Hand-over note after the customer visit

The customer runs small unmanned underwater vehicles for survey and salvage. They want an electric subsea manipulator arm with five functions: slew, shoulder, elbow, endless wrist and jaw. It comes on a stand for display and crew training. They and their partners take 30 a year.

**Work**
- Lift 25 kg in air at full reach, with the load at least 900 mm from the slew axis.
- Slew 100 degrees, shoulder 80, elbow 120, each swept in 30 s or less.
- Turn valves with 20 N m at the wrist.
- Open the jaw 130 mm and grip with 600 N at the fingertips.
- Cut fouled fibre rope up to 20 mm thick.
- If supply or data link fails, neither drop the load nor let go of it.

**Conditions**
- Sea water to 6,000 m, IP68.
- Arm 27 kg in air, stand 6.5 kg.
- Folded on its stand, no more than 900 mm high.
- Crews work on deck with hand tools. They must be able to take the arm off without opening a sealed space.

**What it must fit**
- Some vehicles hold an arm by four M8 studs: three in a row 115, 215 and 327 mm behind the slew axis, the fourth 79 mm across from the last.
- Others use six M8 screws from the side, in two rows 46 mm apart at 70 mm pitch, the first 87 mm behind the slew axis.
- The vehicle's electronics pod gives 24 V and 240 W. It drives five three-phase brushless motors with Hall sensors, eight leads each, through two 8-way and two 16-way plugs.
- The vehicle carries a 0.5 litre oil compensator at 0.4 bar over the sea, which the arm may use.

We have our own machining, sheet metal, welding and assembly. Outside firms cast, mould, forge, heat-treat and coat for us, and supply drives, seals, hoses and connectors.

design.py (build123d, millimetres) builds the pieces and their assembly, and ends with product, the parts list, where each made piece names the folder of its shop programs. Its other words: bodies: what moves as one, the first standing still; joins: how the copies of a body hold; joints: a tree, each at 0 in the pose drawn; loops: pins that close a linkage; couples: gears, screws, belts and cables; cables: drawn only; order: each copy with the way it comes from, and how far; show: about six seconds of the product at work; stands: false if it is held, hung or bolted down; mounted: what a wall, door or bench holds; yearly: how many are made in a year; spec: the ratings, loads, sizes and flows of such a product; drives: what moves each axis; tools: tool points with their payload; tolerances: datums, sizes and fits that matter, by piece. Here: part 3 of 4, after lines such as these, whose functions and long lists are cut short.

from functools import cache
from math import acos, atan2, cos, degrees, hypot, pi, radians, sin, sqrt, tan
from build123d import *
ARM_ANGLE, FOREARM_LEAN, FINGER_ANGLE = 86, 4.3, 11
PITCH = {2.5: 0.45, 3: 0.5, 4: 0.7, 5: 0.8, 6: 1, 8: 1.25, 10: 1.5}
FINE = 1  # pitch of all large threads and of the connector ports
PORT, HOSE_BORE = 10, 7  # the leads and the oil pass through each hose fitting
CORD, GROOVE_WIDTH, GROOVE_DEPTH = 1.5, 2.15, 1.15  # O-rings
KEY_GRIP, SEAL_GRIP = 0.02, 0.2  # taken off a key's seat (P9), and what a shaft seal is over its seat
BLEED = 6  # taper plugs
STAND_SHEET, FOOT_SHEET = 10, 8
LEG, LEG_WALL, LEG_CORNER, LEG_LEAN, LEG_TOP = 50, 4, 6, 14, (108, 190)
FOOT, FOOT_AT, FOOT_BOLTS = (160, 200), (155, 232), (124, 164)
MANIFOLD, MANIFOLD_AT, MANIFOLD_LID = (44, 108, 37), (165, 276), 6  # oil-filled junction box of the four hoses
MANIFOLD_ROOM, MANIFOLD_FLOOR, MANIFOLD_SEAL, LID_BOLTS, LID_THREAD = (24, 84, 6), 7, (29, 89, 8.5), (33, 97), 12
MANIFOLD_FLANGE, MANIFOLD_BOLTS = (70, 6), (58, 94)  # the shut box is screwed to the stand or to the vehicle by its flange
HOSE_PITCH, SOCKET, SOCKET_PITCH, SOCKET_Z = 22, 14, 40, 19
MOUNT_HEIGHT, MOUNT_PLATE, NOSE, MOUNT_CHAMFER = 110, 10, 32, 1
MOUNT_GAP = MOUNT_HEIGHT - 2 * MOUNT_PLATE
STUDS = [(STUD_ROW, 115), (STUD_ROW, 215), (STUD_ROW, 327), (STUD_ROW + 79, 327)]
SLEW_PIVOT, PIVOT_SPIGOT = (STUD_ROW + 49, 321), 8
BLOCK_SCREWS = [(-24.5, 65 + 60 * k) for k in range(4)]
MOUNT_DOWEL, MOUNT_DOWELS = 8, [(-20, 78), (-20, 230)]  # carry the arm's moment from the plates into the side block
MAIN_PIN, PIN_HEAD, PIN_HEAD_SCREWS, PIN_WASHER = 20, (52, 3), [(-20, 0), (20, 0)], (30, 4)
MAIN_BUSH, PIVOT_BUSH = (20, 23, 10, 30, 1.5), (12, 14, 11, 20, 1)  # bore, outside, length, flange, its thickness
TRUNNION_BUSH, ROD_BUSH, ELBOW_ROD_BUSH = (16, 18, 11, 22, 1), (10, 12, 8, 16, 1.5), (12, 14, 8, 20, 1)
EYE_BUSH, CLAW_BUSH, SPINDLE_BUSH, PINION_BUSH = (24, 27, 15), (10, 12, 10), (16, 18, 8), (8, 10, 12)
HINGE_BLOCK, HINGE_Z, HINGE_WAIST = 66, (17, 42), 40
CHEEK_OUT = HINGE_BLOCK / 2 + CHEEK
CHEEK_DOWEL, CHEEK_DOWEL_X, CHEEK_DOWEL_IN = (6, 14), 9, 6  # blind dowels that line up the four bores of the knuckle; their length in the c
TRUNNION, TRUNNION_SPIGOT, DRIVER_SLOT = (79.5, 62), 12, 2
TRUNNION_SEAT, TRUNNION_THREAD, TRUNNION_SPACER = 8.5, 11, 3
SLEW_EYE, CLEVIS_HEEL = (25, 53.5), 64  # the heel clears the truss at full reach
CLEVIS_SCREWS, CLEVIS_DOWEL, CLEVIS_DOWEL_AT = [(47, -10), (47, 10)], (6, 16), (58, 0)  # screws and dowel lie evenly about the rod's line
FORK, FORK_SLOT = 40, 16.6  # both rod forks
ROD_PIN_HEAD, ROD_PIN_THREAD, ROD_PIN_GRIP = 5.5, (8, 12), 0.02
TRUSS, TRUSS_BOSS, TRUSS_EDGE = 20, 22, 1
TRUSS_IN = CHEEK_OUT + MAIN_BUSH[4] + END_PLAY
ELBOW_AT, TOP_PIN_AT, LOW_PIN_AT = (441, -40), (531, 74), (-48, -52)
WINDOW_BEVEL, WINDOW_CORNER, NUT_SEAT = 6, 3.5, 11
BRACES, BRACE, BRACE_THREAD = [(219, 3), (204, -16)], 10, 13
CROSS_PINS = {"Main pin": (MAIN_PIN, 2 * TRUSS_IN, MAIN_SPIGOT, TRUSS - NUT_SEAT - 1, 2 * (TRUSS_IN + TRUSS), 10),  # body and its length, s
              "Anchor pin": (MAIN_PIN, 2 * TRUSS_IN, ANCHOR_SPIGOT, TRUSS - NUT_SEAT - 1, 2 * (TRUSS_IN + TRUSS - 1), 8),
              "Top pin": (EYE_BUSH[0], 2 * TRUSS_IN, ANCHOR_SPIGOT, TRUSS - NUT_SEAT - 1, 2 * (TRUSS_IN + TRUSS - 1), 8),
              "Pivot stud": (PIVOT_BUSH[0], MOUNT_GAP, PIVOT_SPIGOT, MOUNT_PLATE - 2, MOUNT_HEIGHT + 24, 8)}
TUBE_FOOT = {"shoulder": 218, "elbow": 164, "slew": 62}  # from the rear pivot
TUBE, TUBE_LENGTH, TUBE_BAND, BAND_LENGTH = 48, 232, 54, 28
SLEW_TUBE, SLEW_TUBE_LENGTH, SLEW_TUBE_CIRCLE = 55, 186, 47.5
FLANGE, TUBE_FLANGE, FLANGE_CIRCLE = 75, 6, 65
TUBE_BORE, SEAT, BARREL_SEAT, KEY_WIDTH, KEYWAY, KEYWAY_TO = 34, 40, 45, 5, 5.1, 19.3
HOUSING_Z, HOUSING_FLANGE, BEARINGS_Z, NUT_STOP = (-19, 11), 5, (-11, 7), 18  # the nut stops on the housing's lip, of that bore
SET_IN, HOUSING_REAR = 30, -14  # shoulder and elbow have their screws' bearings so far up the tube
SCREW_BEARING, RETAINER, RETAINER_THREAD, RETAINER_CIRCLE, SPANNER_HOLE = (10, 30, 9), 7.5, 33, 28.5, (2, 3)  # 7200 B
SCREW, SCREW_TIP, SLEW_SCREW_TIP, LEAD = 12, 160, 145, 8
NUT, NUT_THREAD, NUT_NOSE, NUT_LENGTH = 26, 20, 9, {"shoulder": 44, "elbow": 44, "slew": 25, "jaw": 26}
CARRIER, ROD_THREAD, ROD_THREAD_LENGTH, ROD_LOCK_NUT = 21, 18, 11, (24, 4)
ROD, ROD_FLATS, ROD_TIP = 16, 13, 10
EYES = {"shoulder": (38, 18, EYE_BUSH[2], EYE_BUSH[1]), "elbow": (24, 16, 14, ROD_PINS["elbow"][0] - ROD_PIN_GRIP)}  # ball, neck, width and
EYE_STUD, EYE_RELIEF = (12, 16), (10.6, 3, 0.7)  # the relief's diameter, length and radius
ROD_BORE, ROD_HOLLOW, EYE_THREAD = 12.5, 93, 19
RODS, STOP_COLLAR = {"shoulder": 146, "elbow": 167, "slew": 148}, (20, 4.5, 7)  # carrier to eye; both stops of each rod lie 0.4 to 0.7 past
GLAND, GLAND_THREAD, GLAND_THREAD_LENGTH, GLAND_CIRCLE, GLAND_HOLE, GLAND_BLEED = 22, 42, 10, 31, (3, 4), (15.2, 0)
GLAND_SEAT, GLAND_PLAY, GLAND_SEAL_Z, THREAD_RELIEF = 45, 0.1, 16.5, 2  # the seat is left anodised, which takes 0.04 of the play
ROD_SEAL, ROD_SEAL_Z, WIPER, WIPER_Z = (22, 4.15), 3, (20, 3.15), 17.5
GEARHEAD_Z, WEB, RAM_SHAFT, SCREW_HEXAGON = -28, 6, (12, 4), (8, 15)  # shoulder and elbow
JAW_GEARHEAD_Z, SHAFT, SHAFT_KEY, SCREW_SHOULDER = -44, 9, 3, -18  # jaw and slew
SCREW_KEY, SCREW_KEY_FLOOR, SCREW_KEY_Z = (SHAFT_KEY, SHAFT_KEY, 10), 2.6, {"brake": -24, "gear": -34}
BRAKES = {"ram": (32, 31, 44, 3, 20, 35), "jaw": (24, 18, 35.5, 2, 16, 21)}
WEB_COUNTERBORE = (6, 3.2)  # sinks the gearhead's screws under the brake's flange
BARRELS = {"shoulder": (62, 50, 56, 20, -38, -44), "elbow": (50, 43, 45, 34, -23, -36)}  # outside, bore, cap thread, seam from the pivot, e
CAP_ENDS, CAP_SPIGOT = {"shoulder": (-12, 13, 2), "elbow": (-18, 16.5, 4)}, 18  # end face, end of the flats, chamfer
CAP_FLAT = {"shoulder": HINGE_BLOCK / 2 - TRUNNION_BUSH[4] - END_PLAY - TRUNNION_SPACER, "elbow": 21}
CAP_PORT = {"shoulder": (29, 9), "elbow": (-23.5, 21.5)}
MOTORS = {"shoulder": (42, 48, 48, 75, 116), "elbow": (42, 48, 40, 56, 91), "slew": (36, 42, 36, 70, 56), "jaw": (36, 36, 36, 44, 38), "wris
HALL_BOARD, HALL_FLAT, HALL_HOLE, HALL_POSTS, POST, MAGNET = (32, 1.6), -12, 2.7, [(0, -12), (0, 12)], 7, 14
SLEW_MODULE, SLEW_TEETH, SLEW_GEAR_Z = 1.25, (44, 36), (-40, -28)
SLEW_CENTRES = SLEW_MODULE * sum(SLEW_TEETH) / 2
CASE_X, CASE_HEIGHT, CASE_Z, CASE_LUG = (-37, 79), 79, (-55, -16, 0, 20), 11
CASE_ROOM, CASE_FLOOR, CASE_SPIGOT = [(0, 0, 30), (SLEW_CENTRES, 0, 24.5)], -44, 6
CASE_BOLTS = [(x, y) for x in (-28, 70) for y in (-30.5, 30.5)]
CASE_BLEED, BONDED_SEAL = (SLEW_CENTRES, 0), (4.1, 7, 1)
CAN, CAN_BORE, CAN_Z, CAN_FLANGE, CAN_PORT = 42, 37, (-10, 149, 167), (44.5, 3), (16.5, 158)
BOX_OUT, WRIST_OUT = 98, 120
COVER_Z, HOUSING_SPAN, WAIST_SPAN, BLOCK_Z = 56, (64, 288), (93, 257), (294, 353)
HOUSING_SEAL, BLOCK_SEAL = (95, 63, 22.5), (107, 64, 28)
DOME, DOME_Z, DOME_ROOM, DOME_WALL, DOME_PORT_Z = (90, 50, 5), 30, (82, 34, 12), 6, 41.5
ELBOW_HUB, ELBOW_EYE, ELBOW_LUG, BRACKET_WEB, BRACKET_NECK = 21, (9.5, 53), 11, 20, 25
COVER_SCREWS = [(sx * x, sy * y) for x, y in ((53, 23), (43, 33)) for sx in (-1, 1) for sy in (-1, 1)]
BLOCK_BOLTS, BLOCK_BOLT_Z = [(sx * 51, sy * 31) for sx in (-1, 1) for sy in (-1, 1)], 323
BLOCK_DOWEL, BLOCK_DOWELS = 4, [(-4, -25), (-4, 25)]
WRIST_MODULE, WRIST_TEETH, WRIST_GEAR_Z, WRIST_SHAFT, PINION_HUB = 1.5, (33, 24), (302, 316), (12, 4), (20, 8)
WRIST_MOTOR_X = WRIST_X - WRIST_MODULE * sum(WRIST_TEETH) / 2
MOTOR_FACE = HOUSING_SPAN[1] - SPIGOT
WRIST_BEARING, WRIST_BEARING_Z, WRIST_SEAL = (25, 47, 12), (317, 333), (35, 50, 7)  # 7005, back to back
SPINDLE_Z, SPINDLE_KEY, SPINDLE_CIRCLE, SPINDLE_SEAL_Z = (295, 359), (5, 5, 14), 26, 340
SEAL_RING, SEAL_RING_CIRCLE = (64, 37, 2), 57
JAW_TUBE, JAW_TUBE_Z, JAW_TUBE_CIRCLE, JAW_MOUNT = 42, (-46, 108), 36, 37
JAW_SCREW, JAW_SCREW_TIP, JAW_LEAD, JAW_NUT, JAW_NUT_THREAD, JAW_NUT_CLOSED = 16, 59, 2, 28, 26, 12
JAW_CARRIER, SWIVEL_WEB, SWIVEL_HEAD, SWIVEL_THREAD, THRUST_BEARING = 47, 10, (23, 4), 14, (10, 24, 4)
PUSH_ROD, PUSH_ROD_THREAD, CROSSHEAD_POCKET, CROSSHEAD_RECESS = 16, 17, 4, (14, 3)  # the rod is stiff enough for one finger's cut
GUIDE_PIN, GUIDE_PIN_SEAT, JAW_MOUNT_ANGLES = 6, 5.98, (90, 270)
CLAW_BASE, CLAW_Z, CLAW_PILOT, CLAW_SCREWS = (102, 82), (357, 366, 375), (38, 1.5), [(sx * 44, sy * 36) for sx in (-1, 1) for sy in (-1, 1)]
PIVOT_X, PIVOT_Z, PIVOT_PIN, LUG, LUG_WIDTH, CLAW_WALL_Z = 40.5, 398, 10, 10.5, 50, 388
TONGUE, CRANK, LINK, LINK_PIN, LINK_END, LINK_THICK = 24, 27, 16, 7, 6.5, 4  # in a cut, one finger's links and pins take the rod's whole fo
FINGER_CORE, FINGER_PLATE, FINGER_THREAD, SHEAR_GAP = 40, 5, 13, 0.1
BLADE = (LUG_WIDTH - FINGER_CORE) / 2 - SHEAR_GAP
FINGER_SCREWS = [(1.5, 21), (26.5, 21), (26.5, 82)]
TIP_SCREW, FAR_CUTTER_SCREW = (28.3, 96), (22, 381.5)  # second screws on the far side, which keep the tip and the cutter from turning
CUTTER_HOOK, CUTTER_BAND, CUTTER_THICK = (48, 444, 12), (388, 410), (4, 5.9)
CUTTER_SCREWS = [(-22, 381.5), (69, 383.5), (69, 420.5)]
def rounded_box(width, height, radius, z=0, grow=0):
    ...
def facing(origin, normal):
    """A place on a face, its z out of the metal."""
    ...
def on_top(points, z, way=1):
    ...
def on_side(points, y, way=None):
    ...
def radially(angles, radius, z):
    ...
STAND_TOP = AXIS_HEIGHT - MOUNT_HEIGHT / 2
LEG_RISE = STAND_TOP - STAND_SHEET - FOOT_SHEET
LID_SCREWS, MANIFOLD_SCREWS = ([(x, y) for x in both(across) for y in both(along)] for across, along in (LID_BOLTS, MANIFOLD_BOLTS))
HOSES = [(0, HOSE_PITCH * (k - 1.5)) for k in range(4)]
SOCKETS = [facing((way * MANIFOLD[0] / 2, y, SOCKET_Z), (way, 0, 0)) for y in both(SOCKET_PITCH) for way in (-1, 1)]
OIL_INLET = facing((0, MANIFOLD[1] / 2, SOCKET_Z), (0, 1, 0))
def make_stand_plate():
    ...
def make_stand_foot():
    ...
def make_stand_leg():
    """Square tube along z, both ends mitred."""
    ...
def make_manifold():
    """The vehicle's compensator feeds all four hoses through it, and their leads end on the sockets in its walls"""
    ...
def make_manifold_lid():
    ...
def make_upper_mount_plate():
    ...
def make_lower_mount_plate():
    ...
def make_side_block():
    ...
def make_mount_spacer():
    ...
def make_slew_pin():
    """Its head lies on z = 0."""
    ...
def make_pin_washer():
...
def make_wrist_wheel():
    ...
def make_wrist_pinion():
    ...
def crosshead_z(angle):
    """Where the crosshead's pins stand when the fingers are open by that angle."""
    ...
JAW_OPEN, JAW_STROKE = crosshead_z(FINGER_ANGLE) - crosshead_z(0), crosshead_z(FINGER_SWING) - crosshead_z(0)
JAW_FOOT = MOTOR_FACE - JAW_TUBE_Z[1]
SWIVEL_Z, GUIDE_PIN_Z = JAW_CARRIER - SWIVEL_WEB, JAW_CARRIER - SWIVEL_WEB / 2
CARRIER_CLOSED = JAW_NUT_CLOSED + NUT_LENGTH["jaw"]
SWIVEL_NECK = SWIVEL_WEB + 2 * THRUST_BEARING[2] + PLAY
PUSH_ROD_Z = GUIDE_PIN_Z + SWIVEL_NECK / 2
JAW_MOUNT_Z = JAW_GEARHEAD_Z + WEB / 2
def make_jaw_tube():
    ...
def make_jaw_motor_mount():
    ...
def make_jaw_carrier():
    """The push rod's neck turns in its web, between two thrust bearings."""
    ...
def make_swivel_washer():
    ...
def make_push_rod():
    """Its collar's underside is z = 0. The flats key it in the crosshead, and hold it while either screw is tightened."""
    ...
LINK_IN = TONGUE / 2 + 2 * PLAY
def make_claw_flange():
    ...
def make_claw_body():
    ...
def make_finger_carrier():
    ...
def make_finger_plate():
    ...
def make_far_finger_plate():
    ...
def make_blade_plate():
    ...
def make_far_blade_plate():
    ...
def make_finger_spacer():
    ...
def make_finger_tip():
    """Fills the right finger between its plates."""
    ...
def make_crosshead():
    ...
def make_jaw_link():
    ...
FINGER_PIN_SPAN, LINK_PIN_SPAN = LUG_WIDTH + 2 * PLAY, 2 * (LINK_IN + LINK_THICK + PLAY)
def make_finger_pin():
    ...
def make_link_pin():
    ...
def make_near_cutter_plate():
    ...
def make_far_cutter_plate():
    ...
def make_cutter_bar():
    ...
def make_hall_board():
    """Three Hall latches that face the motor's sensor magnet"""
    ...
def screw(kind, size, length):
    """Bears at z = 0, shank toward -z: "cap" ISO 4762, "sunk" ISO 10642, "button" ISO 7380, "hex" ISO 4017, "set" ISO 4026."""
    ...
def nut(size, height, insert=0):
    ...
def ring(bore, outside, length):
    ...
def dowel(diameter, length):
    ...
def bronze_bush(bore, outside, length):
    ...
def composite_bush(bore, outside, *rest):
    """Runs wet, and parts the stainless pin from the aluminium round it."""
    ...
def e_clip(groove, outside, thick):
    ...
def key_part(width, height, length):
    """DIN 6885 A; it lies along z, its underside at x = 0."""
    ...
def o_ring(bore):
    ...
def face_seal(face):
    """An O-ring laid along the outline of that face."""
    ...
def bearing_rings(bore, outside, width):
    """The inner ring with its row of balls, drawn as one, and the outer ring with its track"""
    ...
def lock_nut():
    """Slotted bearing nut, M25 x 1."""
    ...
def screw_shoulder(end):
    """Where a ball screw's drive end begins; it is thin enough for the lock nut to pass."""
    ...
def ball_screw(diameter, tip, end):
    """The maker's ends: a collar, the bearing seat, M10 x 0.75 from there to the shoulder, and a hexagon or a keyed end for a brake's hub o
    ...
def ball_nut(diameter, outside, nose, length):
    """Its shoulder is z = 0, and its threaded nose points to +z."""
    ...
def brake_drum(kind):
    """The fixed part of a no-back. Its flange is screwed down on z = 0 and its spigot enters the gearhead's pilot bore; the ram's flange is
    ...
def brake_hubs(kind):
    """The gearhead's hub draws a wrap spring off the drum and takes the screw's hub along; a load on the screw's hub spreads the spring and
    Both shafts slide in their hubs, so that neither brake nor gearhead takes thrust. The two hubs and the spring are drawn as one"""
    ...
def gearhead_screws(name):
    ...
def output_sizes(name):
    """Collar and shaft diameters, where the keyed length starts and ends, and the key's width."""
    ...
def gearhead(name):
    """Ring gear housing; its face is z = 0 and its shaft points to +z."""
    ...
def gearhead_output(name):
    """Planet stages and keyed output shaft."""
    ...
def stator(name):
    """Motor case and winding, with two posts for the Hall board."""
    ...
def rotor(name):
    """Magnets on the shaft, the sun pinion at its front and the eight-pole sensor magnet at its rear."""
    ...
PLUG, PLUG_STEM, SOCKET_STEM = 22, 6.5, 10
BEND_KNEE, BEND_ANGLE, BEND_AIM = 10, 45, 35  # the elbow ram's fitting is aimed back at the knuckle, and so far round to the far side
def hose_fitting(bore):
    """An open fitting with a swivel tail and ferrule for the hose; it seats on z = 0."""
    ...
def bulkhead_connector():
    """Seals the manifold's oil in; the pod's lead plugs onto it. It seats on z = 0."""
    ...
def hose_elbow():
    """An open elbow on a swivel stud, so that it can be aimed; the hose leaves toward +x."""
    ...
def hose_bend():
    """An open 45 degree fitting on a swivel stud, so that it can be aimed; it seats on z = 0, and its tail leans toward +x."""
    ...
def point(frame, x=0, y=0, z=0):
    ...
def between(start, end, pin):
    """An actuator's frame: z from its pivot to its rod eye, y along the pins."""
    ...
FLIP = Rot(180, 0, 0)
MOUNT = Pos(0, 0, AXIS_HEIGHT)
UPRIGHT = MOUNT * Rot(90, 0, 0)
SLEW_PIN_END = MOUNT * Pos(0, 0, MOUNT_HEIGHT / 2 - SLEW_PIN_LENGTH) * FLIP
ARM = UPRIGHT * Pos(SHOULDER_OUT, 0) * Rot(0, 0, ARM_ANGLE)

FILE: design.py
FOREARM = Pos(point(ARM, *ELBOW_AT)) * Rot(0, -FOREARM_LEAN, 0) * FLIP
FOREARM_BOX, WRIST = FOREARM * Pos(BOX_OUT, 0), FOREARM * Pos(WRIST_OUT, 0)
PINS = {"shoulder": (point(UPRIGHT, *TRUNNION), point(ARM, *TOP_PIN_AT), (0, 1, 0)),
        "elbow": (point(ARM, *LOW_PIN_AT), point(FOREARM, ELBOW_EYE[0], 0, ELBOW_EYE[1]), (0, 1, 0)),
        "slew": (point(MOUNT, *SLEW_PIVOT), point(MOUNT, *SLEW_EYE), (0, 0, 1))}
RAMS, LONG_RAMS = ("shoulder", "elbow", "slew"), ("shoulder", "elbow")
PIVOT = {name: between(*PINS[name]) for name in RAMS}
EYE = {name: PIVOT[name] * Pos(0, 0, (Vector(PINS[name][1]) - Vector(PINS[name][0])).length) for name in RAMS}
DRIVE = {**{name: PIVOT[name] * Pos(0, 0, TUBE_FOOT[name]) for name in RAMS}, "jaw": WRIST * Pos(0, 0, JAW_FOOT)}
SCREW_AT = {name: DRIVE[name] * Pos(0, 0, SET_IN * (name in LONG_RAMS)) for name in DRIVE}
CARRIER_AT = {**{name: EYE[name] * Pos(0, 0, -RODS[name] - CARRIER) for name in RAMS}, "jaw": DRIVE["jaw"] * Pos(0, 0, CARRIER_CLOSED + JAW_OPEN)}
SWIVEL_END = CARRIER_AT["jaw"] * Pos(0, 0, PUSH_ROD_Z - SWIVEL_NECK) * FLIP
GLAND_AT = {name: DRIVE[name] * Pos(0, 0, (SLEW_TUBE_LENGTH if name == "slew" else TUBE_LENGTH) - GLAND) for name in RAMS}
GEARHEAD_AT = {name: DRIVE[name] * Pos(0, 0, GEARHEAD_Z if name in LONG_RAMS else JAW_GEARHEAD_Z) for name in DRIVE}
GEARHEAD_AT.update(slew=DRIVE["slew"] * Pos(SLEW_CENTRES, 0, CASE_Z[1]) * FLIP, wrist=FOREARM_BOX * Pos(WRIST_MOTOR_X, 0, MOTOR_FACE))
BRAKE_AT = {name: GEARHEAD_AT[name] * Pos(0, 0, WEB) for name in (*LONG_RAMS, "jaw")}
SLEW_PINION = GEARHEAD_AT["slew"] * Rot(0, 0, 180 / SLEW_TEETH[1])
BOARD_AT = {name: GEARHEAD_AT[name] * Pos(0, 0, -MOTORS[name][1] - MOTORS[name][3] - POST - HALL_BOARD[1]) for name in MOTORS}
CAN_AT = DRIVE["slew"] * Pos(SLEW_CENTRES, 0)
HALVES = [WRIST, WRIST * Rot(0, 0, 180)]
FINGERS = [half * Pos(-PIVOT_X, 0, PIVOT_Z) * Rot(0, -FINGER_ANGLE, 0) for half in HALVES]
CROSSHEAD = WRIST * Pos(0, 0, crosshead_z(FINGER_ANGLE))
LINK_LEAN = degrees(atan2(CRANK * (1 - cos(radians(FINGER_ANGLE))), PIVOT_Z + CRANK * sin(radians(FINGER_ANGLE)) - crosshead_z(FINGER_ANGLE)))
LINK_TOPS = [half * Pos(CRANK - PIVOT_X, 0, crosshead_z(FINGER_ANGLE)) * Rot(0, -LINK_LEAN, 0) for half in HALVES]
LINK_PINS = LINK_TOPS + [finger * Pos(CRANK, 0) for finger in FINGERS]
ALONG_Y = Rot(-90, 0, 0)
MANIFOLD_BASE = Pos(*MANIFOLD_AT, FOOT_SHEET)
LID = MANIFOLD_BASE * Pos(0, 0, MANIFOLD[2])
HOSE_AT, SOCKET_AT = [LID * Pos(*p, MANIFOLD_LID) for p in HOSES], [MANIFOLD_BASE * place for place in SOCKETS]
PORT_AT = {"shoulder": PIVOT["shoulder"] * Location(Plane((CAP_PORT["shoulder"][0], 0, CAP_PORT["shoulder"][1]), (0, 0, 1), (1, 0, 0))),
           "elbow": PIVOT["elbow"] * Location(Plane((CAP_PORT["elbow"][0], 0, CAP_PORT["elbow"][1]), (0, sin(radians(BEND_AIM)), -cos(radians(BEND_AIM))), (-1, 0, 0))),
           "slew": CAN_AT * facing((0, *CAN_PORT), (0, 1, 0)),
           "forearm": FOREARM_BOX * Location(Plane((0, -DOME[1] / 2, DOME_PORT_Z), (-cos(radians(30)), 0, -sin(radians(30))), (0, -1, 0)))}

def each(frame, places):
    return [frame * place for place in places]


def either_side(frame, y, points=((0, 0),)):
    """Places on two faces at +y and -y that look outward."""
    return [frame * place for way in (1, -1) for place in on_side(points, way * y)]


def either_end(frame, z, points=((0, 0),)):
    return [frame * place for way in (1, -1) for place in on_top(points, way * z, way)]


def raised(places, z):
    return [place * Pos(0, 0, z) for place in places]


MAIN_PINS, ANCHOR_PINS = [(0, 0), ELBOW_AT], [TOP_PIN_AT, LOW_PIN_AT]
NUT_FACE = TRUSS_IN + TRUSS - NUT_SEAT
MAIN_NUTS, ANCHOR_NUTS = either_end(ARM, NUT_FACE, MAIN_PINS), either_end(ARM, NUT_FACE, ANCHOR_PINS)
STUD_TOPS = each(MOUNT, on_top(STUDS, MOUNT_HEIGHT / 2))
MOUNT_NUTS = [*each(MOUNT, on_top(STUDS, -MOUNT_HEIGHT / 2 - STAND_SHEET, -1)), *either_end(MOUNT, MOUNT_HEIGHT / 2, [SLEW_PIVOT])]
ROD_PIN_AT = {"elbow": FOREARM * on_side([ELBOW_EYE], ROD_PIN_SPAN / 2)[0], "slew": MOUNT * Pos(*SLEW_EYE, ROD_PIN_SPAN / 2)}
ROD_NUT_AT = {name: pin * FLIP * Pos(0, 0, ROD_PIN_SPAN) for name, pin in ROD_PIN_AT.items()}
FORK_BUSHES = on_top([(0, 0)], (FORK_SLOT - ROD_PIN_SPAN) / 2, -1) + on_top([(0, 0)], -(FORK_SLOT + ROD_PIN_SPAN) / 2)
BLEED_PLUGS = [*[GLAND_AT[name] * Pos(*GLAND_BLEED, GLAND) for name in RAMS],
               FOREARM_BOX * on_side([DOME_BLEED], -DOME[1] / 2)[0], DRIVE["slew"] * facing((*CASE_BLEED, CASE_Z[0]), (0, 0, -1))]
SCREW_BEARINGS = [SCREW_AT[name] * Pos(0, 0, z) for name in DRIVE for z in (BEARINGS_Z[0] + SCREW_BEARING[2], BEARINGS_Z[0])]
SLEW_TUBE_SEATS = each(DRIVE["slew"], on_top(SLEW_TUBE_SCREWS, CASE_Z[1] - CASE_SPIGOT, -1))
SEAL_LIFT = GROOVE_DEPTH / 2

if __name__ == "__main__":
    screw_bearing, wrist_bearing = bearing_rings(*SCREW_BEARING), bearing_rings(*WRIST_BEARING)
    assembly = Compound(children=[
        # stand
        Pos(*FOOT_AT) * make_stand_foot(),  # Stand foot-1
        Pos(LEG_TOP[0] + LEG_RISE * tan(radians(LEG_LEAN)), LEG_TOP[1], FOOT_SHEET) * Rot(0, -LEG_LEAN, 0) * make_stand_leg(),  # Stand leg-1
        Pos(0, 0, STAND_TOP - STAND_SHEET) * make_stand_plate(),  # Stand plate-1
        MANIFOLD_BASE * make_manifold(),  # Manifold-1
        LID * make_manifold_lid(),  # Manifold lid-1
        LID * Pos(0, 0, -SEAL_LIFT) * face_seal(rounded_box(*MANIFOLD_SEAL)),  # Manifold seal-1
        *[place * screw("cap", 5, 16) for place in each(LID, on_top(LID_SCREWS, MANIFOLD_LID))],  # Manifold lid screw
        *[place * screw("cap", 5, 12) for place in each(MANIFOLD_BASE, on_top(MANIFOLD_SCREWS, MANIFOLD_FLANGE[1]))],  # Manifold screw
        MANIFOLD_BASE * OIL_INLET * hose_fitting(5),  # Oil coupling-1
        *[place * bulkhead_connector() for place in SOCKET_AT[:2]],  # Connector 8 way
        *[place * bulkhead_connector() for place in SOCKET_AT[2:]],  # Connector 16 way
        *[place * hose_fitting(HOSE_BORE) for place in (*HOSE_AT, PORT_AT["slew"])],  # Hose fitting
        PORT_AT["elbow"] * hose_bend(),  # Hose bend-1
        *[PORT_AT[name] * hose_elbow() for name in ("shoulder", "forearm")],  # Hose elbow
        # slew mount
        MOUNT * Pos(0, 0, -MOUNT_GAP / 2) * make_lower_mount_plate(),  # Lower mount plate-1
        MOUNT * Pos(0, 0, MOUNT_GAP / 2) * make_upper_mount_plate(),  # Upper mount plate-1
        MOUNT * make_side_block(),  # Side block-1
        *[place * screw("sunk", 5, 20) for place in either_end(MOUNT, MOUNT_HEIGHT / 2, BLOCK_SCREWS)],  # Side block screw
        *[place * dowel(MOUNT_DOWEL, 2 * MOUNT_PLATE) for place in either_end(MOUNT, MOUNT_GAP / 2 - MOUNT_PLATE, MOUNT_DOWELS)],  # Mount dowel
        *[MOUNT * Pos(*p, -MOUNT_GAP / 2) * make_mount_spacer() for p in STUDS[2:]],  # Mount spacer
        *[place * screw("stud", 8, 140) for place in raised(STUD_TOPS, 1.6 + 6.8)],  # Mount stud
        *[place * ring(8.4, 16, 1.6) for place in STUD_TOPS + MOUNT_NUTS + ANCHOR_NUTS],  # Washer M8
        *[place * nut(8, 6.8) for place in raised(STUD_TOPS, 1.6)],  # Stud nut
        *[place * nut(8, 6.8, 2.4) for place in raised(MOUNT_NUTS, 1.6)],  # Mount nut
        MOUNT * Pos(*SLEW_PIVOT) * make_pivot_stud(),  # Pivot stud-1
        *[place * make_pivot_spacer() for place in either_end(MOUNT, MOUNT_GAP / 2 - PIVOT_SPACER, [SLEW_PIVOT])],  # Pivot spacer
        MOUNT * Pos(0, 0, MOUNT_HEIGHT / 2) * make_slew_pin(),  # Slew pin-1
        *[place * screw("sunk", 4, 12) for place in each(MOUNT, on_top(PIN_HEAD_SCREWS, MOUNT_HEIGHT / 2 + PIN_HEAD[1]))],  # Slew pin screw
        SLEW_PIN_END * make_pin_washer(),  # Pin washer-1
        *[place * screw("cap", 8, 20) for place in (*each(MOUNT, on_side(CLEVIS_SCREWS, CLEVIS_SEAT)), SLEW_PIN_END * Pos(0, 0, PIN_WASHER[1]))],  # Cap screw M8
        # knuckle
        *[place * make_hinge_block() for place in (MOUNT, MOUNT * FLIP)],  # Hinge block
        UPRIGHT * Pos(0, 0, HINGE_BLOCK / 2) * make_near_cheek(),  # Near cheek-1
        UPRIGHT * Pos(0, 0, -HINGE_BLOCK / 2) * make_far_cheek(),  # Far cheek-1
        *[place * screw("sunk", 10, 30) for place in each(UPRIGHT, on_top(SUNK_SCREWS, CHEEK_OUT) + on_top(CHEEK_SCREWS, -CHEEK_OUT, -1))],  # Cheek screw
        *[place * screw("button", 10, 30) for place in each(UPRIGHT, on_top(BUTTON_SCREWS, CHEEK_OUT))],  # Cheek button screw
        *[place * dowel(*CHEEK_DOWEL) for place in either_end(UPRIGHT, HINGE_BLOCK / 2 + CHEEK_DOWEL_IN - CHEEK_DOWEL[1], CHEEK_DOWELS)],  # Cheek dowel
        *[place * composite_bush(*MAIN_BUSH) for place in (*either_end(MOUNT, HINGE_FACE), *either_end(ARM, CHEEK_OUT), *either_side(FOREARM, FORK / 2), *either_side(PIVOT["elbow"], CAP_FLAT["elbow"]))],  # Main bush
        MOUNT * make_clevis(),  # Clevis-1
        MOUNT * on_side([CLEVIS_DOWEL_AT], CHEEK_OUT - CLEVIS_DOWEL[1] / 2)[0] * dowel(*CLEVIS_DOWEL),  # Clevis dowel-1
        UPRIGHT * Pos(*TRUNNION, -HINGE_BLOCK / 2) * Rot(0, 0, -40) * make_trunnion_pin(),  # Trunnion pin-1
        UPRIGHT * on_top([TRUNNION], -CHEEK_OUT, -1)[0] * screw("sunk", 5, 12),  # Trunnion screw-1
        *[place * make_trunnion_spacer() for place in either_end(UPRIGHT, HINGE_BLOCK / 2 - TRUNNION_SPACER, [TRUNNION])],  # Trunnion spacer
        ROD_PIN_AT["slew"] * make_rod_pin(),  # Rod pin-1
        *[ROD_NUT_AT[name] * nut(8, 6.8, 2.4) for name in ("slew", "elbow")],  # Rod pin nut
        *[place * composite_bush(*ROD_BUSH) for place in each(ROD_PIN_AT["slew"], FORK_BUSHES)],  # Rod bush
        # upper arm
        ARM * Pos(0, 0, TRUSS_IN) * make_near_truss_plate(),  # Near truss plate-1
        ARM * Pos(0, 0, -TRUSS_IN) * make_far_truss_plate(),  # Far truss plate-1
        *[ARM * Pos(*p) * make_main_pin() for p in MAIN_PINS],  # Main pin
        ARM * Pos(*LOW_PIN_AT) * make_anchor_pin(),  # Anchor pin-1
        ARM * Pos(*TOP_PIN_AT) * make_top_pin(),  # Top pin-1
        *[place * ring(10.5, 20, 2) for place in MAIN_NUTS],  # Washer M10
        *[place * nut(10, 8.4) for place in raised(MAIN_NUTS, 2)],  # Main pin nut
        *[place * nut(8, 6.8) for place in raised(ANCHOR_NUTS, 1.6)],  # Anchor pin nut
        *[ARM * Pos(*p) * make_brace() for p in BRACES],  # Brace
        *[place * screw("cap", 6, 25) for place in either_end(ARM, TRUSS_IN + TRUSS - 6, BRACES)],  # Brace screw
        *[place * make_elbow_spacer() for place in either_end(ARM, TRUSS_IN - SPACERS["elbow"], [ELBOW_AT])],  # Elbow spacer
        *[place * make_top_spacer() for place in either_end(ARM, TRUSS_IN - SPACERS["top"], [TOP_PIN_AT])],  # Top spacer
        *[place * make_low_spacer() for place in either_end(ARM, TRUSS_IN - SPACERS["low"], [LOW_PIN_AT])],  # Low spacer
        # screw drives, numbered shoulder, elbow, slew, jaw
        DRIVE["shoulder"] * make_shoulder_barrel(),  # Shoulder barrel-1
        DRIVE["elbow"] * make_elbow_barrel(),  # Elbow barrel-1
        PIVOT["shoulder"] * make_shoulder_cap(),  # Shoulder cap-1
        PIVOT["elbow"] * make_elbow_cap(),  # Elbow cap-1
        PIVOT["shoulder"] * Pos(0, 0, BARRELS["shoulder"][3] + CAP_SEAL) * o_ring(55),  # Shoulder cap seal-1
        PIVOT["elbow"] * Pos(0, 0, BARRELS["elbow"][3] + CAP_SEAL) * o_ring(44),  # Elbow cap seal-1
        *[place * composite_bush(*TRUNNION_BUSH) for place in either_side(PIVOT["shoulder"], CAP_FLAT["shoulder"])],  # Trunnion bush
        *[place * composite_bush(*PIVOT_BUSH) for place in either_side(PIVOT["slew"], CASE_HEIGHT / 2)],  # Pivot bush
        *[place * screw("set", BLEED, BLEED) for place in BLEED_PLUGS],  # Bleed plug
        *[DRIVE[name] * make_screw_tube() for name in LONG_RAMS],  # Screw tube
        DRIVE["slew"] * make_slew_tube(),  # Slew tube-1
        *[place * screw("cap", 5, 20) for name in LONG_RAMS for place in each(DRIVE[name], on_top(FLANGE_SCREWS, TUBE_FLANGE))],  # Flange screw
        *[DRIVE[name] * make_bearing_housing() for name in LONG_RAMS],  # Bearing housing
        DRIVE["slew"] * make_bearing_sleeve(),  # Bearing sleeve-1
        *[DRIVE[name] * Pos(0, 0, z) * o_ring(37.5) for name, z in (*[(name, HOUSING_SEALS[1]) for name in RAMS], ("slew", HOUSING_SEALS[0]))],  # Housing seal
        *[DRIVE[name] * Pos(0, 0, HOUSING_SEALS[0]) * o_ring(42.5) for name in LONG_RAMS],  # Barrel seal
        *[place * screw_bearing[0] for place in SCREW_BEARINGS],  # Screw bearing inner ring
        *[place * screw_bearing[1] for place in SCREW_BEARINGS],  # Screw bearing outer ring
        *[SCREW_AT[name] * Pos(0, 0, BEARINGS_Z[0]) * FLIP * nut(10, 5) for name in DRIVE],  # Screw lock nut
        *[SCREW_AT[name] * Pos(0, 0, BEARINGS_Z[0] - RETAINER) * make_bearing_retainer() for name in DRIVE],  # Bearing retainer
        *[BRAKE_AT[name] * brake_drum("ram") for name in LONG_RAMS],  # Ram brake drum
        *[BRAKE_AT[name] * brake_hubs("ram") for name in LONG_RAMS],  # Ram brake hubs
        *[place * screw("cap", 3, 8) for name in LONG_RAMS for place in each(BRAKE_AT[name], on_top(RAM_BRAKE_SCREWS, BRAKES["ram"][3]))],  # Ram brake screw
        BRAKE_AT["jaw"] * brake_drum("jaw"),  # Jaw brake drum-1
        BRAKE_AT["jaw"] * brake_hubs("jaw"),  # Jaw brake hubs-1
        *[DRIVE[name] * Pos(SCREW_KEY_FLOOR, 0, SCREW_KEY_Z[end]) * key_part(*SCREW_KEY) for name, end in (("slew", "gear"), ("jaw", "brake"))],  # Screw key
        *[SCREW_AT[name] * ball_screw(SCREW, SCREW_TIP, "hexagon") for name in LONG_RAMS],  # Ball screw
        *[CARRIER_AT[name] * ball_nut(SCREW, NUT, NUT_THREAD, NUT_LENGTH[name]) for name in LONG_RAMS],  # Ball nut
        DRIVE["slew"] * ball_screw(SCREW, SLEW_SCREW_TIP, "gear"),  # Slew ball screw-1
        CARRIER_AT["slew"] * ball_nut(SCREW, NUT, NUT_THREAD, NUT_LENGTH["slew"]),  # Slew ball nut-1
        DRIVE["jaw"] * ball_screw(JAW_SCREW, JAW_SCREW_TIP, "brake"),  # Jaw ball screw-1
        CARRIER_AT["jaw"] * ball_nut(JAW_SCREW, JAW_NUT, JAW_NUT_THREAD, NUT_LENGTH["jaw"]),  # Jaw ball nut-1
        *[CARRIER_AT[name] * make_nut_carrier() for name in RAMS],  # Nut carrier
        *[CARRIER_AT[name] * Pos(CARRIER_KEY_FLOOR, 0, CARRIER / 2) * key_part(KEY_WIDTH, KEY_WIDTH, CARRIER_KEY) for name in RAMS],  # Carrier key
        CARRIER_AT["shoulder"] * Pos(0, 0, CARRIER) * make_shoulder_rod(),  # Shoulder rod-1
        CARRIER_AT["elbow"] * Pos(0, 0, CARRIER) * make_elbow_rod(),  # Elbow rod-1
        CARRIER_AT["slew"] * Pos(0, 0, CARRIER) * make_slew_rod(),  # Slew rod-1
        *[CARRIER_AT[name] * Pos(0, 0, CARRIER) * nut(ROD_THREAD, ROD_LOCK_NUT[1]) for name in RAMS],  # Rod lock nut
        EYE["shoulder"] * make_rod_eye(),  # Rod eye-1
        either_side(EYE["shoulder"], EYE_BUSH[2] / 2)[0] * bronze_bush(*EYE_BUSH),  # Eye bush-1
        EYE["elbow"] * make_elbow_eye(),  # Elbow eye-1
        ROD_PIN_AT["elbow"] * make_elbow_rod_pin(),  # Elbow rod pin-1
        *[place * composite_bush(*ELBOW_ROD_BUSH) for place in each(ROD_PIN_AT["elbow"], FORK_BUSHES)],  # Elbow rod bush
        *[GLAND_AT[name] * make_gland() for name in RAMS],  # Gland
        *[GLAND_AT[name] * Pos(0, 0, GLAND_SEAL_Z) * o_ring(42.5) for name in RAMS],  # Gland seal
        *[GLAND_AT[name] * Pos(0, 0, ROD_SEAL_Z + 0.25) * ring(ROD - 0.8, ROD_SEAL[0], ROD_SEAL[1] - 0.65) for name in RAMS],  # Rod seal
        *[GLAND_AT[name] * Pos(0, 0, WIPER_Z + 0.25) * ring(ROD - 0.6, WIPER[0], WIPER[1] - 0.65) for name in RAMS],  # Rod wiper
        # slew gear case
        DRIVE["slew"] * make_gear_case(),  # Gear case-1
        DRIVE["slew"] * make_bearing_plate(),  # Bearing plate-1
        DRIVE["slew"] * make_front_plate(),  # Front plate-1
        DRIVE["slew"] * Pos(0, 0, CASE_Z[1] - SEAL_LIFT) * face_seal(case_room(0, CASE_SEAL)),  # Gear case seal-1
        *[place * screw("hex", 6, 65) for place in each(DRIVE["slew"], on_top(CASE_BOLTS, CASE_Z[0], -1))],  # Gear case bolt
        *[place * ring(*BONDED_SEAL) for place in SLEW_TUBE_SEATS],  # Screw seal
        *[place * screw("cap", 4, 30) for place in raised(SLEW_TUBE_SEATS, BONDED_SEAL[2])],  # Slew tube screw
        CAN_AT * make_motor_can(),  # Motor can-1
        CAN_AT * Pos(0, 0, CAN_SEAL_Z) * o_ring(39.5),  # Motor can seal-1
        DRIVE["slew"] * Pos(0, 0, SLEW_GEAR_Z[0]) * make_slew_wheel(),  # Slew wheel-1
        SLEW_PINION * Pos(0, 0, output_sizes("slew")[2]) * make_slew_pinion(),  # Slew pinion-1
        *[frame * Pos(0, 0, SLEW_GEAR_Z[0] - 0.7) * Rot(0, 0, 90) * e_clip(6, 12, 0.7) for frame in (DRIVE["slew"], CAN_AT)],  # Gear clip
        # gearmotors
        GEARHEAD_AT["shoulder"] * gearhead("shoulder"),  # Shoulder gearhead-1
        GEARHEAD_AT["shoulder"] * gearhead_output("shoulder"),  # Shoulder gearhead shaft-1
        GEARHEAD_AT["shoulder"] * stator("shoulder"),  # Shoulder motor stator-1
        GEARHEAD_AT["shoulder"] * rotor("shoulder"),  # Shoulder motor rotor-1
        GEARHEAD_AT["elbow"] * gearhead("elbow"),  # Elbow gearhead-1
        GEARHEAD_AT["elbow"] * gearhead_output("elbow"),  # Elbow gearhead shaft-1
        GEARHEAD_AT["elbow"] * stator("elbow"),  # Elbow motor stator-1
        GEARHEAD_AT["elbow"] * rotor("elbow"),  # Elbow motor rotor-1
        GEARHEAD_AT["slew"] * gearhead("slew"),  # Slew gearhead-1
        SLEW_PINION * gearhead_output("slew"),  # Slew gearhead shaft-1
        GEARHEAD_AT["slew"] * stator("slew"),  # Slew motor stator-1
        GEARHEAD_AT["slew"] * rotor("slew"),  # Slew motor rotor-1
        GEARHEAD_AT["jaw"] * gearhead("jaw"),  # Jaw gearhead-1
        GEARHEAD_AT["jaw"] * gearhead_output("jaw"),  # Jaw gearhead shaft-1
        GEARHEAD_AT["jaw"] * stator("jaw"),  # Jaw motor stator-1
        GEARHEAD_AT["jaw"] * rotor("jaw"),  # Jaw motor rotor-1
        GEARHEAD_AT["wrist"] * gearhead("wrist"),  # Wrist gearhead-1
        GEARHEAD_AT["wrist"] * gearhead_output("wrist"),  # Wrist gearhead shaft-1
        GEARHEAD_AT["wrist"] * stator("wrist"),  # Wrist motor stator-1
        GEARHEAD_AT["wrist"] * rotor("wrist"),  # Wrist motor rotor-1
        *[place * screw("cap", 3, 8) for name in LONG_RAMS for place in each(GEARHEAD_AT[name], on_top(GEARHEAD_SCREWS, WEB - WEB_COUNTERBORE[1]))],  # Ram gearhead screw
        *[place * screw("cap", 3, 12) for name, grip in (("slew", WEB), ("jaw", WEB + BRAKES["jaw"][3])) for place in each(GEARHEAD_AT[name], on_top(GEARHEAD_SCREWS, grip))],  # Gearhead screw
        *[place * screw("cap", 4, 16) for place in each(FOREARM_BOX, on_top(WRIST_GEARHEAD_SCREWS, BLOCK_Z[0]))],  # Wrist gearhead screw
        *[BOARD_AT[name] * make_hall_board() for name in MOTORS],  # Hall board
        *[place * screw("cap", 2.5, 6) for name in MOTORS for place in each(BOARD_AT[name], on_top(HALL_POSTS, 0, -1))],  # Hall board screw
        # forearm
        FOREARM_BOX * make_elbow_bracket(),  # Elbow bracket-1
        FOREARM_BOX * make_forearm_housing(),  # Forearm housing-1
        FOREARM_BOX * make_motor_plate(),  # Motor plate-1
        FOREARM_BOX * make_wrist_block(),  # Wrist block-1
        *[FOREARM_BOX * Pos(0, 0, z) * face_seal(rounded_box(*HOUSING_SEAL)) for z in (HOUSING_SPAN[0] + SEAL_LIFT, HOUSING_SPAN[1] - SEAL_LIFT)],  # Forearm seal
        FOREARM_BOX * Pos(0, 0, BLOCK_Z[0] + SEAL_LIFT) * face_seal(rounded_box(*BLOCK_SEAL)),  # Wrist block seal-1
        *[place * screw("cap", 5, 20) for place in each(FOREARM_BOX, on_top(COVER_SCREWS, COVER_Z, -1))],  # Cover screw
        *[place * screw("cap", 5, 45) for place in each(FOREARM_BOX, on_top(BLOCK_BOLTS, BLOCK_BOLT_Z))],  # Wrist block screw
        *[FOREARM_BOX * Pos(*p, BLOCK_Z[0] - 5) * dowel(BLOCK_DOWEL, 12) for p in BLOCK_DOWELS],  # Wrist block dowel
        *[WRIST * Pos(0, 0, z) * wrist_bearing[0] for z in WRIST_BEARING_Z],  # Wrist bearing inner ring
        *[WRIST * Pos(0, 0, z) * wrist_bearing[1] for z in WRIST_BEARING_Z],  # Wrist bearing outer ring
        WRIST * Pos(0, 0, WRIST_BEARING_Z[0] + WRIST_BEARING[2]) * make_bearing_spacer(),  # Bearing spacer-1
        WRIST * Pos(0, 0, WRIST_SEAL_Z) * ring(WRIST_SEAL[0] - 0.6, WRIST_SEAL[1] + SEAL_GRIP, WRIST_SEAL[2]),  # Wrist seal-1
        WRIST * Pos(0, 0, BLOCK_Z[1]) * make_seal_ring(),  # Seal ring-1
        *[place * screw("button", 3, 8) for place in each(WRIST, on_top(SEAL_RING_SCREWS, BLOCK_Z[1] + SEAL_RING[2]))],  # Seal ring screw
        WRIST * make_spindle(),  # Spindle-1
        WRIST * Pos(SPINDLE_KEY_FLOOR, 0, SPINDLE_KEY_Z) * key_part(*SPINDLE_KEY),  # Spindle key-1
        WRIST * Pos(0, 0, WRIST_GEAR_Z[0]) * make_wrist_wheel(),  # Wrist wheel-1
        WRIST * Pos(0, 0, WRIST_GEAR_Z[0] - 7) * lock_nut(),  # Spindle lock nut-1
        GEARHEAD_AT["wrist"] * Pos(0, 0, output_sizes("wrist")[3]) * FLIP * make_wrist_pinion(),  # Wrist pinion-1
        FOREARM_BOX * Pos(WRIST_MOTOR_X, 0, WRIST_BEARING_Z[0]) * FLIP * bronze_bush(*PINION_BUSH),  # Pinion bush-1
        WRIST * Pos(0, 0, SPINDLE_SEAL_Z) * o_ring(15.5),  # Push rod seal-1
        *[place * bronze_bush(*SPINDLE_BUSH) for place in (WRIST * Pos(0, 0, SPINDLE_Z[0]) * FLIP, WRIST * Pos(0, 0, SPINDLE_Z[1]))],  # Spindle bush
        *[place * composite_bush(*CLAW_BUSH) for finger in FINGERS for place in either_side(finger, TONGUE / 2)],  # Claw bush
        # jaw drive
        DRIVE["jaw"] * make_jaw_tube(),  # Jaw tube-1
        *[place * screw("cap", 3, 12) for place in each(WRIST, on_top(JAW_TUBE_SCREWS, BLOCK_Z[0] - 4))],  # Jaw tube screw
        GEARHEAD_AT["jaw"] * make_jaw_motor_mount(),  # Jaw motor mount-1
        *[place * screw("sunk", 3, 8) for place in each(DRIVE["jaw"], radially(JAW_MOUNT_ANGLES, JAW_TUBE / 2, JAW_MOUNT_Z))],  # Motor mount screw
        CARRIER_AT["jaw"] * make_jaw_carrier(),  # Jaw carrier-1
        CARRIER_AT["jaw"] * radially((0,), 8, GUIDE_PIN_Z)[0] * dowel(GUIDE_PIN, 12),  # Guide pin-1
        *[CARRIER_AT["jaw"] * Pos(0, 0, z) * ring(*THRUST_BEARING) for z in (SWIVEL_Z - THRUST_BEARING[2], JAW_CARRIER)],  # Swivel thrust bearing
        SWIVEL_END * make_swivel_washer(),  # Swivel washer-1
        SWIVEL_END * Pos(0, 0, SWIVEL_HEAD[1]) * screw("cap", 6, 16),  # Swivel screw-1
        CARRIER_AT["jaw"] * Pos(0, 0, PUSH_ROD_Z) * make_push_rod(),  # Push rod-1
        # claw
        WRIST * make_claw_flange(),  # Claw flange-1
        WRIST * make_claw_body(),  # Claw body-1

        *[place * screw("cap", 5, 16) for place in each(WRIST, on_top(SPINDLE_SCREWS, CLAW_Z[1] + CLAW_PILOT[1]) + on_top(CLAW_SCREWS, CLAW_Z[2]))],  # Claw screw
        CROSSHEAD * make_crosshead(),  # Crosshead-1
        CROSSHEAD * Pos(0, 0, LINK_END - CROSSHEAD_RECESS[1]) * screw("cap", 8, 20),  # Crosshead screw-1
        *[top * Location(Plane((0, y, 0), (0, 0, 1), (0, 1, 0))) * make_jaw_link() for top in LINK_TOPS for y in (LINK_IN, -LINK_IN - LINK_THICK)],  # Jaw link
        *[place * ALONG_Y * make_link_pin() for place in LINK_PINS],  # Link pin
        *[place * Rot(-90 * way, 0, 0) * Pos(0, 0, LINK_PIN_SPAN / 2) * e_clip(5, 11, 0.7) for place in LINK_PINS for way in (1, -1)],  # Link pin clip
        *[finger * make_finger_carrier() for finger in FINGERS],  # Finger carrier
        *[finger * ALONG_Y * make_finger_pin() for finger in FINGERS],  # Finger pin
        *[finger * Rot(-90 * way, 0, 0) * Pos(0, 0, FINGER_PIN_SPAN / 2) * e_clip(8, 16, 1) for finger in FINGERS for way in (1, -1)],  # Finger pin clip
        FINGERS[0] * Pos(0, FINGER_CORE / 2) * make_finger_plate(),  # Finger plate-1
        FINGERS[1] * Pos(0, FINGER_CORE / 2) * make_far_blade_plate(),  # Far blade plate-1
        FINGERS[0] * Pos(0, -FINGER_CORE / 2) * make_far_finger_plate(),  # Far finger plate-1
        FINGERS[1] * Pos(0, -FINGER_CORE / 2) * make_blade_plate(),  # Blade plate-1
        FINGERS[0] * on_side(FINGER_SCREWS[2:], 0, 1)[0] * make_finger_spacer(),  # Finger spacer-1
        FINGERS[1] * make_finger_tip(),  # Finger tip-1
        *[place * screw("sunk", 5, 16) for finger, plate in zip(FINGERS, (FINGER_PLATE, BLADE)) for place in either_side(finger, FINGER_CORE / 2 + plate, FINGER_SCREWS)],  # Finger screw
        FINGERS[1] * on_side([TIP_SCREW], FINGER_CORE / 2 + BLADE)[0] * screw("sunk", 5, 16),  # Finger screw-13
        WRIST * Pos(0, LUG_WIDTH / 2) * make_near_cutter_plate(),  # Near cutter plate-1
        WRIST * Pos(0, -LUG_WIDTH / 2) * make_far_cutter_plate(),  # Far cutter plate-1
        WRIST * make_cutter_bar(),  # Cutter bar-1
        *[place * screw("cap", 5, 10) for place in either_side(WRIST, LUG_WIDTH / 2 + CUTTER_THICK[0], CUTTER_SCREWS)],  # Cutter screw
        WRIST * on_side([FAR_CUTTER_SCREW], -LUG_WIDTH / 2 - CUTTER_THICK[0])[0] * screw("cap", 5, 10),  # Cutter screw-7
    ])


# ================================================================ the product
def copies(name, *numbers):
    return [f"{name}-{k}" for k in numbers or (1,)]


def run(name, count, group=1):
    """The group-th set of that many copies."""
    return copies(name, *range(count * (group - 1) + 1, count * group + 1))


def one(*names):
    return [f"{name}-1" for name in names]


def thread(male, diameter, start, end, pitch=FINE, x=0, y=0):
    return {"male": male, "d": diameter, "pitch": pitch, "from": [x, y, start], "to": [x, y, end]}


def made(material, finish, *names):
    return {name: {"folder": name.lower().replace(" ", "_"), "material": material, "finish": finish} for name in names}


def bought(what, material, finish=None, grams=None, *threads):
    return {"bought": what, "material": material, "finish": finish or material, **({"grams": grams} if grams else {}), **({"threads": list(threads)} if threads else {})}


ALUMINIUM = "aluminium 6061-T6"
BRONZE = "phosphor bronze"
STAINLESS = "stainless steel 316"
BLADE_STEEL = "stainless steel 420"
GEAR_STEEL, TOUGH_STEEL, BEARING_STEEL, NITRILE, COMPOSITE = "case-hardening steel 16MnCr5", "alloy steel 42CrMo4", "bearing steel 100Cr6", "rubber NBR", "phenolic laminate"
BLACK, RED = "#1b1b1e anodised aluminium", "#c8202a anodised aluminium"
NUMBER = {name: k for k, name in enumerate(MOTORS, 1)}
FASTENERS = {"Side block screw": "ISO10642 M5x20", "Mount stud": "ROD M8x140", "Washer M8": "ISO7089 M8", "Mount nut": "ISO7040 M8", "Slew pin screw": "ISO10642 M4x12", "Cap screw M8": "ISO4762 M8x20",
             "Clevis dowel": "ISO2338 6x16", "Rod pin nut": "ISO7040 M8", "Washer M10": "ISO7089 M10", "Main pin nut": "ISO4032 M10x1.5", "Anchor pin nut": "ISO4032 M8x1.25", "Brace screw": "ISO4762 M6x25",
             "Flange screw": "ISO4762 M5x20", "Screw lock nut": "ISO4035 M10x0.75", "Trunnion screw": "ISO10642 M5x12", "Gear case bolt": "ISO4017 M6x65",
             "Slew tube screw": "ISO4762 M4x30", "Gear clip": "DIN6799 6", "Gearhead screw": "ISO4762 M3x12", "Wrist gearhead screw": "ISO4762 M4x16", "Hall board screw": "ISO4762 M2.5x6",
             "Cover screw": "ISO4762 M5x20", "Wrist block screw": "ISO4762 M5x45", "Wrist block dowel": "ISO2338 4x12", "Seal ring screw": "ISO7380 M3x8", "Jaw tube screw": "ISO4762 M3x12",
             "Motor mount screw": "ISO10642 M3x8", "Guide pin": "ISO2338 6x12", "Claw screw": "ISO4762 M5x16", "Crosshead screw": "ISO4762 M8x20", "Link pin clip": "DIN6799 5",
             "Finger pin clip": "DIN6799 8", "Finger screw": "ISO10642 M5x16", "Cutter screw": "ISO4762 M5x10", "Manifold screw": "ISO4762 M5x12", "Mount dowel": "ISO2338 8x20",
             "Cheek dowel": "ISO2338 6x14", "Cheek button screw": "ISO7380 M10x30", "Swivel screw": "ISO4762 M6x16", "Manifold lid screw": "ISO4762 M5x16",
             "Ram gearhead screw": "ISO4762 M3x8", "Ram brake screw": "ISO4762 M3x8"}
# Thread lock also keeps the sea from between steel and aluminium. Ball nuts, rod lock nuts, rod eyes, retainers and glands are set with it too.
# The pivots insulate the links from each other and from the vehicle's anodes, so the arm lives by its hard anodising and by a rinse after each dive.
# What is masked from the coat is kept from the sea: it lies in the oil, or under a bush, thread lock, or the jointing compound with which pins and dowels go in.
LOCKED = ("ISO4762", "ISO10642", "ISO7380", "ISO4017", "ISO4032", "ISO4035")
O_RINGS = {"Shoulder cap seal": 55, "Elbow cap seal": 44, "Housing seal": 37.5, "Barrel seal": 42.5, "Gland seal": 42.5, "Motor can seal": 39.5, "Push rod seal": 15.5}
MOTOR_RATINGS = {"shoulder": (52, 4000), "elbow": (67, 4000), "slew": (38, 4000), "jaw": (38, 4200), "wrist": (140, 4200)}  # watts, rpm
MOTOR_GRAMS = {"shoulder": (230, 230, 430, 170), "elbow": (230, 230, 280, 110), "slew": (150, 140, 240, 110), "jaw": (130, 110, 150, 70), "wrist": (270, 300, 450, 190)}


def gearmotor(name):
    _, front, _, length, ratio = MOTORS[name]
    what = f"brushless motor 24 V {MOTOR_RATINGS[name][0]} W {MOTOR_RATINGS[name][1]} rpm with planetary gearbox {ratio}:1, for oil"
    (holes, size), post, grams, title = gearhead_screws(name), -front - length - POST, MOTOR_GRAMS[name], name.title()
    return {f"{title} gearhead": bought(what, "steel", None, grams[0], *[thread(False, size, 0, -8, PITCH[size], x, y) for x, y in holes]),
            f"{title} gearhead shaft": bought(what, "steel", None, grams[1]),
            f"{title} motor stator": bought(what, "steel", "blackened steel", grams[2], *[thread(False, 2.5, post, post + POST, PITCH[2.5], x, y) for x, y in HALL_POSTS]),
            f"{title} motor rotor": bought(what, "steel", None, grams[3])}


def ball_screw_unit(screw_name, nut_name, what, end, grams, nut_grams, nose=NUT_THREAD):
    return {screw_name: bought(what, BEARING_STEEL, "steel", grams, thread(True, 10, BEARINGS_Z[0], screw_shoulder(end), 0.75)),
            nut_name: bought(what, BEARING_STEEL, "steel", nut_grams, thread(True, nose, 0, NUT_NOSE))}


def no_back(kind, torque, *grams):
    drum, length, *_ = BRAKES[kind]
    what = f"two-way wrap-spring no-back brake {drum}x{length}, flanged, holds {torque} N m in oil"
    return {f"{kind.title()} brake {part}": bought(what, "steel", None, mass) for part, mass in zip(("drum", "hubs"), grams)}


def connector(what, grams):
    return bought(f"subsea bulkhead connector M14x1, {what}, aluminium body with face O-ring, 10 A", ALUMINIUM, "black rubber", grams, thread(True, SOCKET, 0, -SOCKET_STEM))


def fitting(what, grams):
    return bought(f"{what}, M10x1 with face O-ring", ALUMINIUM, BLACK, grams, thread(True, PORT, 0, -PLUG_STEM))


def bushes(kind, material, finish, *entries):
    """Each entry: name, sizes, grams."""
    return {name: bought(f"{'flanged ' * (len(size) > 3)}{kind} plain bush {size[0]}x{size[1]}x{size[2] + sum(size[4:])}", material, finish, grams) for name, size, grams in entries}


PIECES = {
    **made("structural steel S355", "#3a3b3e paint", "Stand foot", "Stand plate"),
    **made("mild steel S235", "#3a3b3e paint", "Stand leg"),
    **made(ALUMINIUM, RED, "Near truss plate", "Far truss plate", "Forearm housing"),
    **made(ALUMINIUM, BLACK, "Lower mount plate", "Upper mount plate", "Side block", "Mount spacer", "Hinge block", "Near cheek", "Far cheek", "Brace", "Shoulder barrel", "Elbow barrel",
           "Shoulder cap", "Elbow cap", "Screw tube", "Slew tube", "Bearing housing", "Bearing sleeve", "Gear case", "Bearing plate", "Front plate", "Motor can", "Elbow bracket", "Motor plate",
           "Wrist block", "Jaw tube", "Jaw motor mount", "Claw flange", "Claw body", "Finger carrier", "Manifold", "Manifold lid"),
    **made(STAINLESS, "stainless steel", "Pivot stud", "Slew pin", "Pin washer", "Clevis", "Trunnion pin", "Main pin", "Anchor pin", "Top pin", "Rod pin", "Bearing retainer", "Shoulder rod", "Elbow rod",
           "Slew rod", "Rod eye", "Bearing spacer", "Seal ring", "Spindle", "Push rod", "Crosshead", "Link pin", "Finger pin", "Finger plate", "Far finger plate", "Finger spacer", "Finger tip", "Cutter bar",
           "Elbow eye", "Elbow rod pin"),
    **made(BLADE_STEEL, "stainless steel", "Blade plate", "Far blade plate", "Near cutter plate", "Far cutter plate"),
    **made(BRONZE, "bronze", "Nut carrier", "Gland", "Jaw carrier", "Jaw link"),
    **made("acetal (POM)", "black plastic", "Pivot spacer", "Trunnion spacer", "Elbow spacer", "Top spacer", "Low spacer"),
    **made(GEAR_STEEL, "steel", "Slew wheel", "Slew pinion", "Wrist wheel", "Wrist pinion"),
    **made(TOUGH_STEEL, "steel", "Swivel washer"),
    **made("FR4", "green plastic", "Hall board"),
    **{name: bought(what + ", A4-80, thread lock" * what.startswith(LOCKED), STAINLESS, "stainless steel") for name, what in FASTENERS.items()},
    "Stud nut": bought("ISO4032 M8x1.25, A4-80, thread lock", STAINLESS, "blackened steel"),
    "Bleed plug": bought("taper plug M6x1 with hexagon socket, with thread sealant", STAINLESS, "stainless steel", 1, thread(True, BLEED, 0, -BLEED)),  # drawn without its taper
    "Screw seal": bought("bonded seal M4, 4.1x7x1, stainless with NBR lip", STAINLESS, "stainless steel", 0.2),
    "Cheek screw": bought("countersunk socket screw DIN 7991 M10x30, A4-80, thread lock", STAINLESS, "stainless steel", 20, thread(True, 10, -5, -30, PITCH[10])),
    "Rod lock nut": bought("thin hexagon lock nut M18x1, 24 across flats, 4 high, A4, thread lock", STAINLESS, "stainless steel", 8, thread(False, ROD_THREAD, 0, ROD_LOCK_NUT[1])),
    "Spindle lock nut": bought("slotted bearing lock nut M25x1, self-locking", "steel", None, 28, thread(False, WRIST_BEARING[0], 0, 7)),
    "Carrier key": bought("parallel key DIN 6885 A 5x5x16", "steel C45", "steel", 3),
    "Screw key": bought("parallel key DIN 6885 A 3x3x10", "steel C45", "steel", 0.7),
    "Spindle key": bought("parallel key DIN 6885 A 5x5x14", "steel C45", "steel", 2.6),
    **{name: bought(f"ORING {bore}x{CORD}", NITRILE, "black rubber") for name, bore in O_RINGS.items()},
    **{name: bought(f"O-ring {bore} x {CORD} NBR 70", NITRILE, "black rubber", 1) for name, bore in (("Gear case seal", 88), ("Forearm seal", 87), ("Wrist block seal", 92), ("Manifold seal", 69))},
    "Rod seal": bought("rod lip seal 16x22x3.5", NITRILE, "black rubber", 1),
    "Rod wiper": bought("rod wiper 16x20x2.5", NITRILE, "black rubber", 1),
    "Wrist seal": bought("radial shaft seal DIN 3760 AS 35x50x7, with dust lip and stainless spring", NITRILE, "black rubber", 13),
    **bushes("marine composite", COMPOSITE, "dark grey plastic", ("Main bush", MAIN_BUSH, 2.2), ("Trunnion bush", TRUNNION_BUSH, 1), ("Pivot bush", PIVOT_BUSH, 0.9), ("Rod bush", ROD_BUSH, 0.6),
             ("Elbow rod bush", ELBOW_ROD_BUSH, 0.7), ("Claw bush", CLAW_BUSH, 0.5)),
    **bushes("bronze", BRONZE, "bronze", ("Eye bush", EYE_BUSH, 16), ("Spindle bush", SPINDLE_BUSH, 4), ("Pinion bush", PINION_BUSH, 3)),
    **{f"Screw bearing {part} ring": bought("angular contact ball bearing 7200 B, 10x30x9", BEARING_STEEL, "steel", grams) for part, grams in (("inner", 9), ("outer", 22))},
    **{f"Wrist bearing {part} ring": bought("angular contact ball bearing 7005 AC, 25x47x12", BEARING_STEEL, "steel", grams) for part, grams in (("inner", 26), ("outer", 50))},
    "Swivel thrust bearing": bought("needle thrust bearing AXK 1024 with two washers, 10x24x4", BEARING_STEEL, "steel", 9),
    **ball_screw_unit("Ball screw", "Ball nut", "ball screw 12x8, two starts, with nut of 8 turns, C 10 kN, C0 20 kN, 193 long, ends machined", "hexagon", 158, 145),
    **ball_screw_unit("Slew ball screw", "Slew ball nut", "ball screw 12x8, two starts, with nut of 4 turns, C 5.5 kN, C0 10 kN, 188 long, ends machined", "gear", 154, 90),
    **ball_screw_unit("Jaw ball screw", "Jaw ball nut", "ball screw 16x2 with nut of 7 turns, C 4.5 kN, C0 11 kN, 89 long, ends machined", "brake", 100, 105, JAW_NUT_THREAD),
    **{piece: entry for name in MOTORS for piece, entry in gearmotor(name).items()},
    **no_back("ram", 14, 73, 117),  # drag 0.2 N m at most
    **no_back("jaw", 2.8, 33, 33),  # drag 0.05 N m at most
    "Connector 8 way": connector("8 way", 30),
    "Connector 16 way": connector("16 way", 35),
    "Hose fitting": fitting("hose fitting for oil-filled cable, bore 7, swivel tail", 9),
    "Hose elbow": fitting("swivel elbow for oil-filled cable, bore 7", 30),
    "Hose bend": fitting("45 degree swivel fitting for oil-filled cable, bore 7", 14),
    "Oil coupling": fitting("self-sealing quick coupling for the compensator's hose, bore 5", 11),  # drawn coupled, without its valve
}
RETAINER_SEAT = thread(False, RETAINER_THREAD, HOUSING_Z[0], BEARINGS_Z[0] - 1.5)
THREADS = {
    "Bearing housing": [thread(False, RETAINER_THREAD, SET_IN + HOUSING_Z[0], SET_IN + BEARINGS_Z[0] - 1.5)], "Bearing sleeve": [RETAINER_SEAT], "Jaw tube": [RETAINER_SEAT],
    "Bearing retainer": [thread(True, RETAINER_THREAD, 0, RETAINER)],
    "Nut carrier": [thread(False, NUT_THREAD, 0, CARRIER - ROD_THREAD_LENGTH - 2), thread(False, ROD_THREAD, CARRIER, CARRIER - ROD_THREAD_LENGTH)],
    "Jaw carrier": [thread(False, JAW_NUT_THREAD, 0, NUT_NOSE - 1)],
    **{piece: [thread(True, ROD_PIN_THREAD[0], -ROD_PIN_SPAN - ROD_PIN_THREAD[1], -ROD_PIN_SPAN - 2, PITCH[8])] for piece in ("Rod pin", "Elbow rod pin")},
    **{f"{name.title()} rod": [thread(True, ROD_THREAD, -ROD_THREAD_LENGTH, rod_thread_end(name))] for name in RAMS},
    **{f"{name.title()} cap": [thread(True, BARRELS[name][2], BARRELS[name][3] + CAP_SPIGOT, BARRELS[name][3] + 9)] for name in LONG_RAMS},
    **{f"{name.title()} barrel": [thread(False, BARRELS[name][2], BARRELS[name][3] - TUBE_FOOT[name] + 7.5, BARRELS[name][3] - TUBE_FOOT[name] + CAP_SPIGOT - 0.5)] for name in LONG_RAMS},
    **{piece: [thread(True, EYE_STUD[0], -neck - EYE_STUD[1], -neck - EYE_RELIEF[1])] for piece, (_, neck, *_) in zip(("Rod eye", "Elbow eye"), EYES.values())},
    "Gland": [thread(True, GLAND_THREAD, 0, GLAND_THREAD_LENGTH)],
    **{piece: [thread(False, GLAND_THREAD, tube_bores(length)[2][0], length - GLAND + THREAD_RELIEF)] for piece, length in (("Screw tube", TUBE_LENGTH), ("Slew tube", SLEW_TUBE_LENGTH))},
    **{piece: [thread(True, size, way * end, way * (neck + 2), PITCH[size]) for way in (1, -1)] for piece, (*_, size) in CROSS_PINS.items() for neck, end in [pin_ends(piece)]},
    "Spindle": [thread(True, WRIST_BEARING[0], SPINDLE_Z[0], WRIST_GEAR_Z[0] - 1)],
}
for ram in EYES:
    THREADS[f"{ram.title()} rod"].append(thread(False, EYE_STUD[0], rod_tip(ram), rod_tip(ram) - EYE_THREAD))
for piece, entries in THREADS.items():
    PIECES[piece]["threads"] = entries


# ---------------------------------------------------------------- bodies
def screw_names(name):
    """The ball screw and its nut."""
    return [f"Ball {part}-{NUMBER[name]}" if name in LONG_RAMS else f"{name.title()} ball {part}-1" for part in ("screw", "nut")]


def motor_parts(name):
    return one(*(f"{name.title()} {part}" for part in ("gearhead", "motor stator", "gearhead shaft", "motor rotor")))
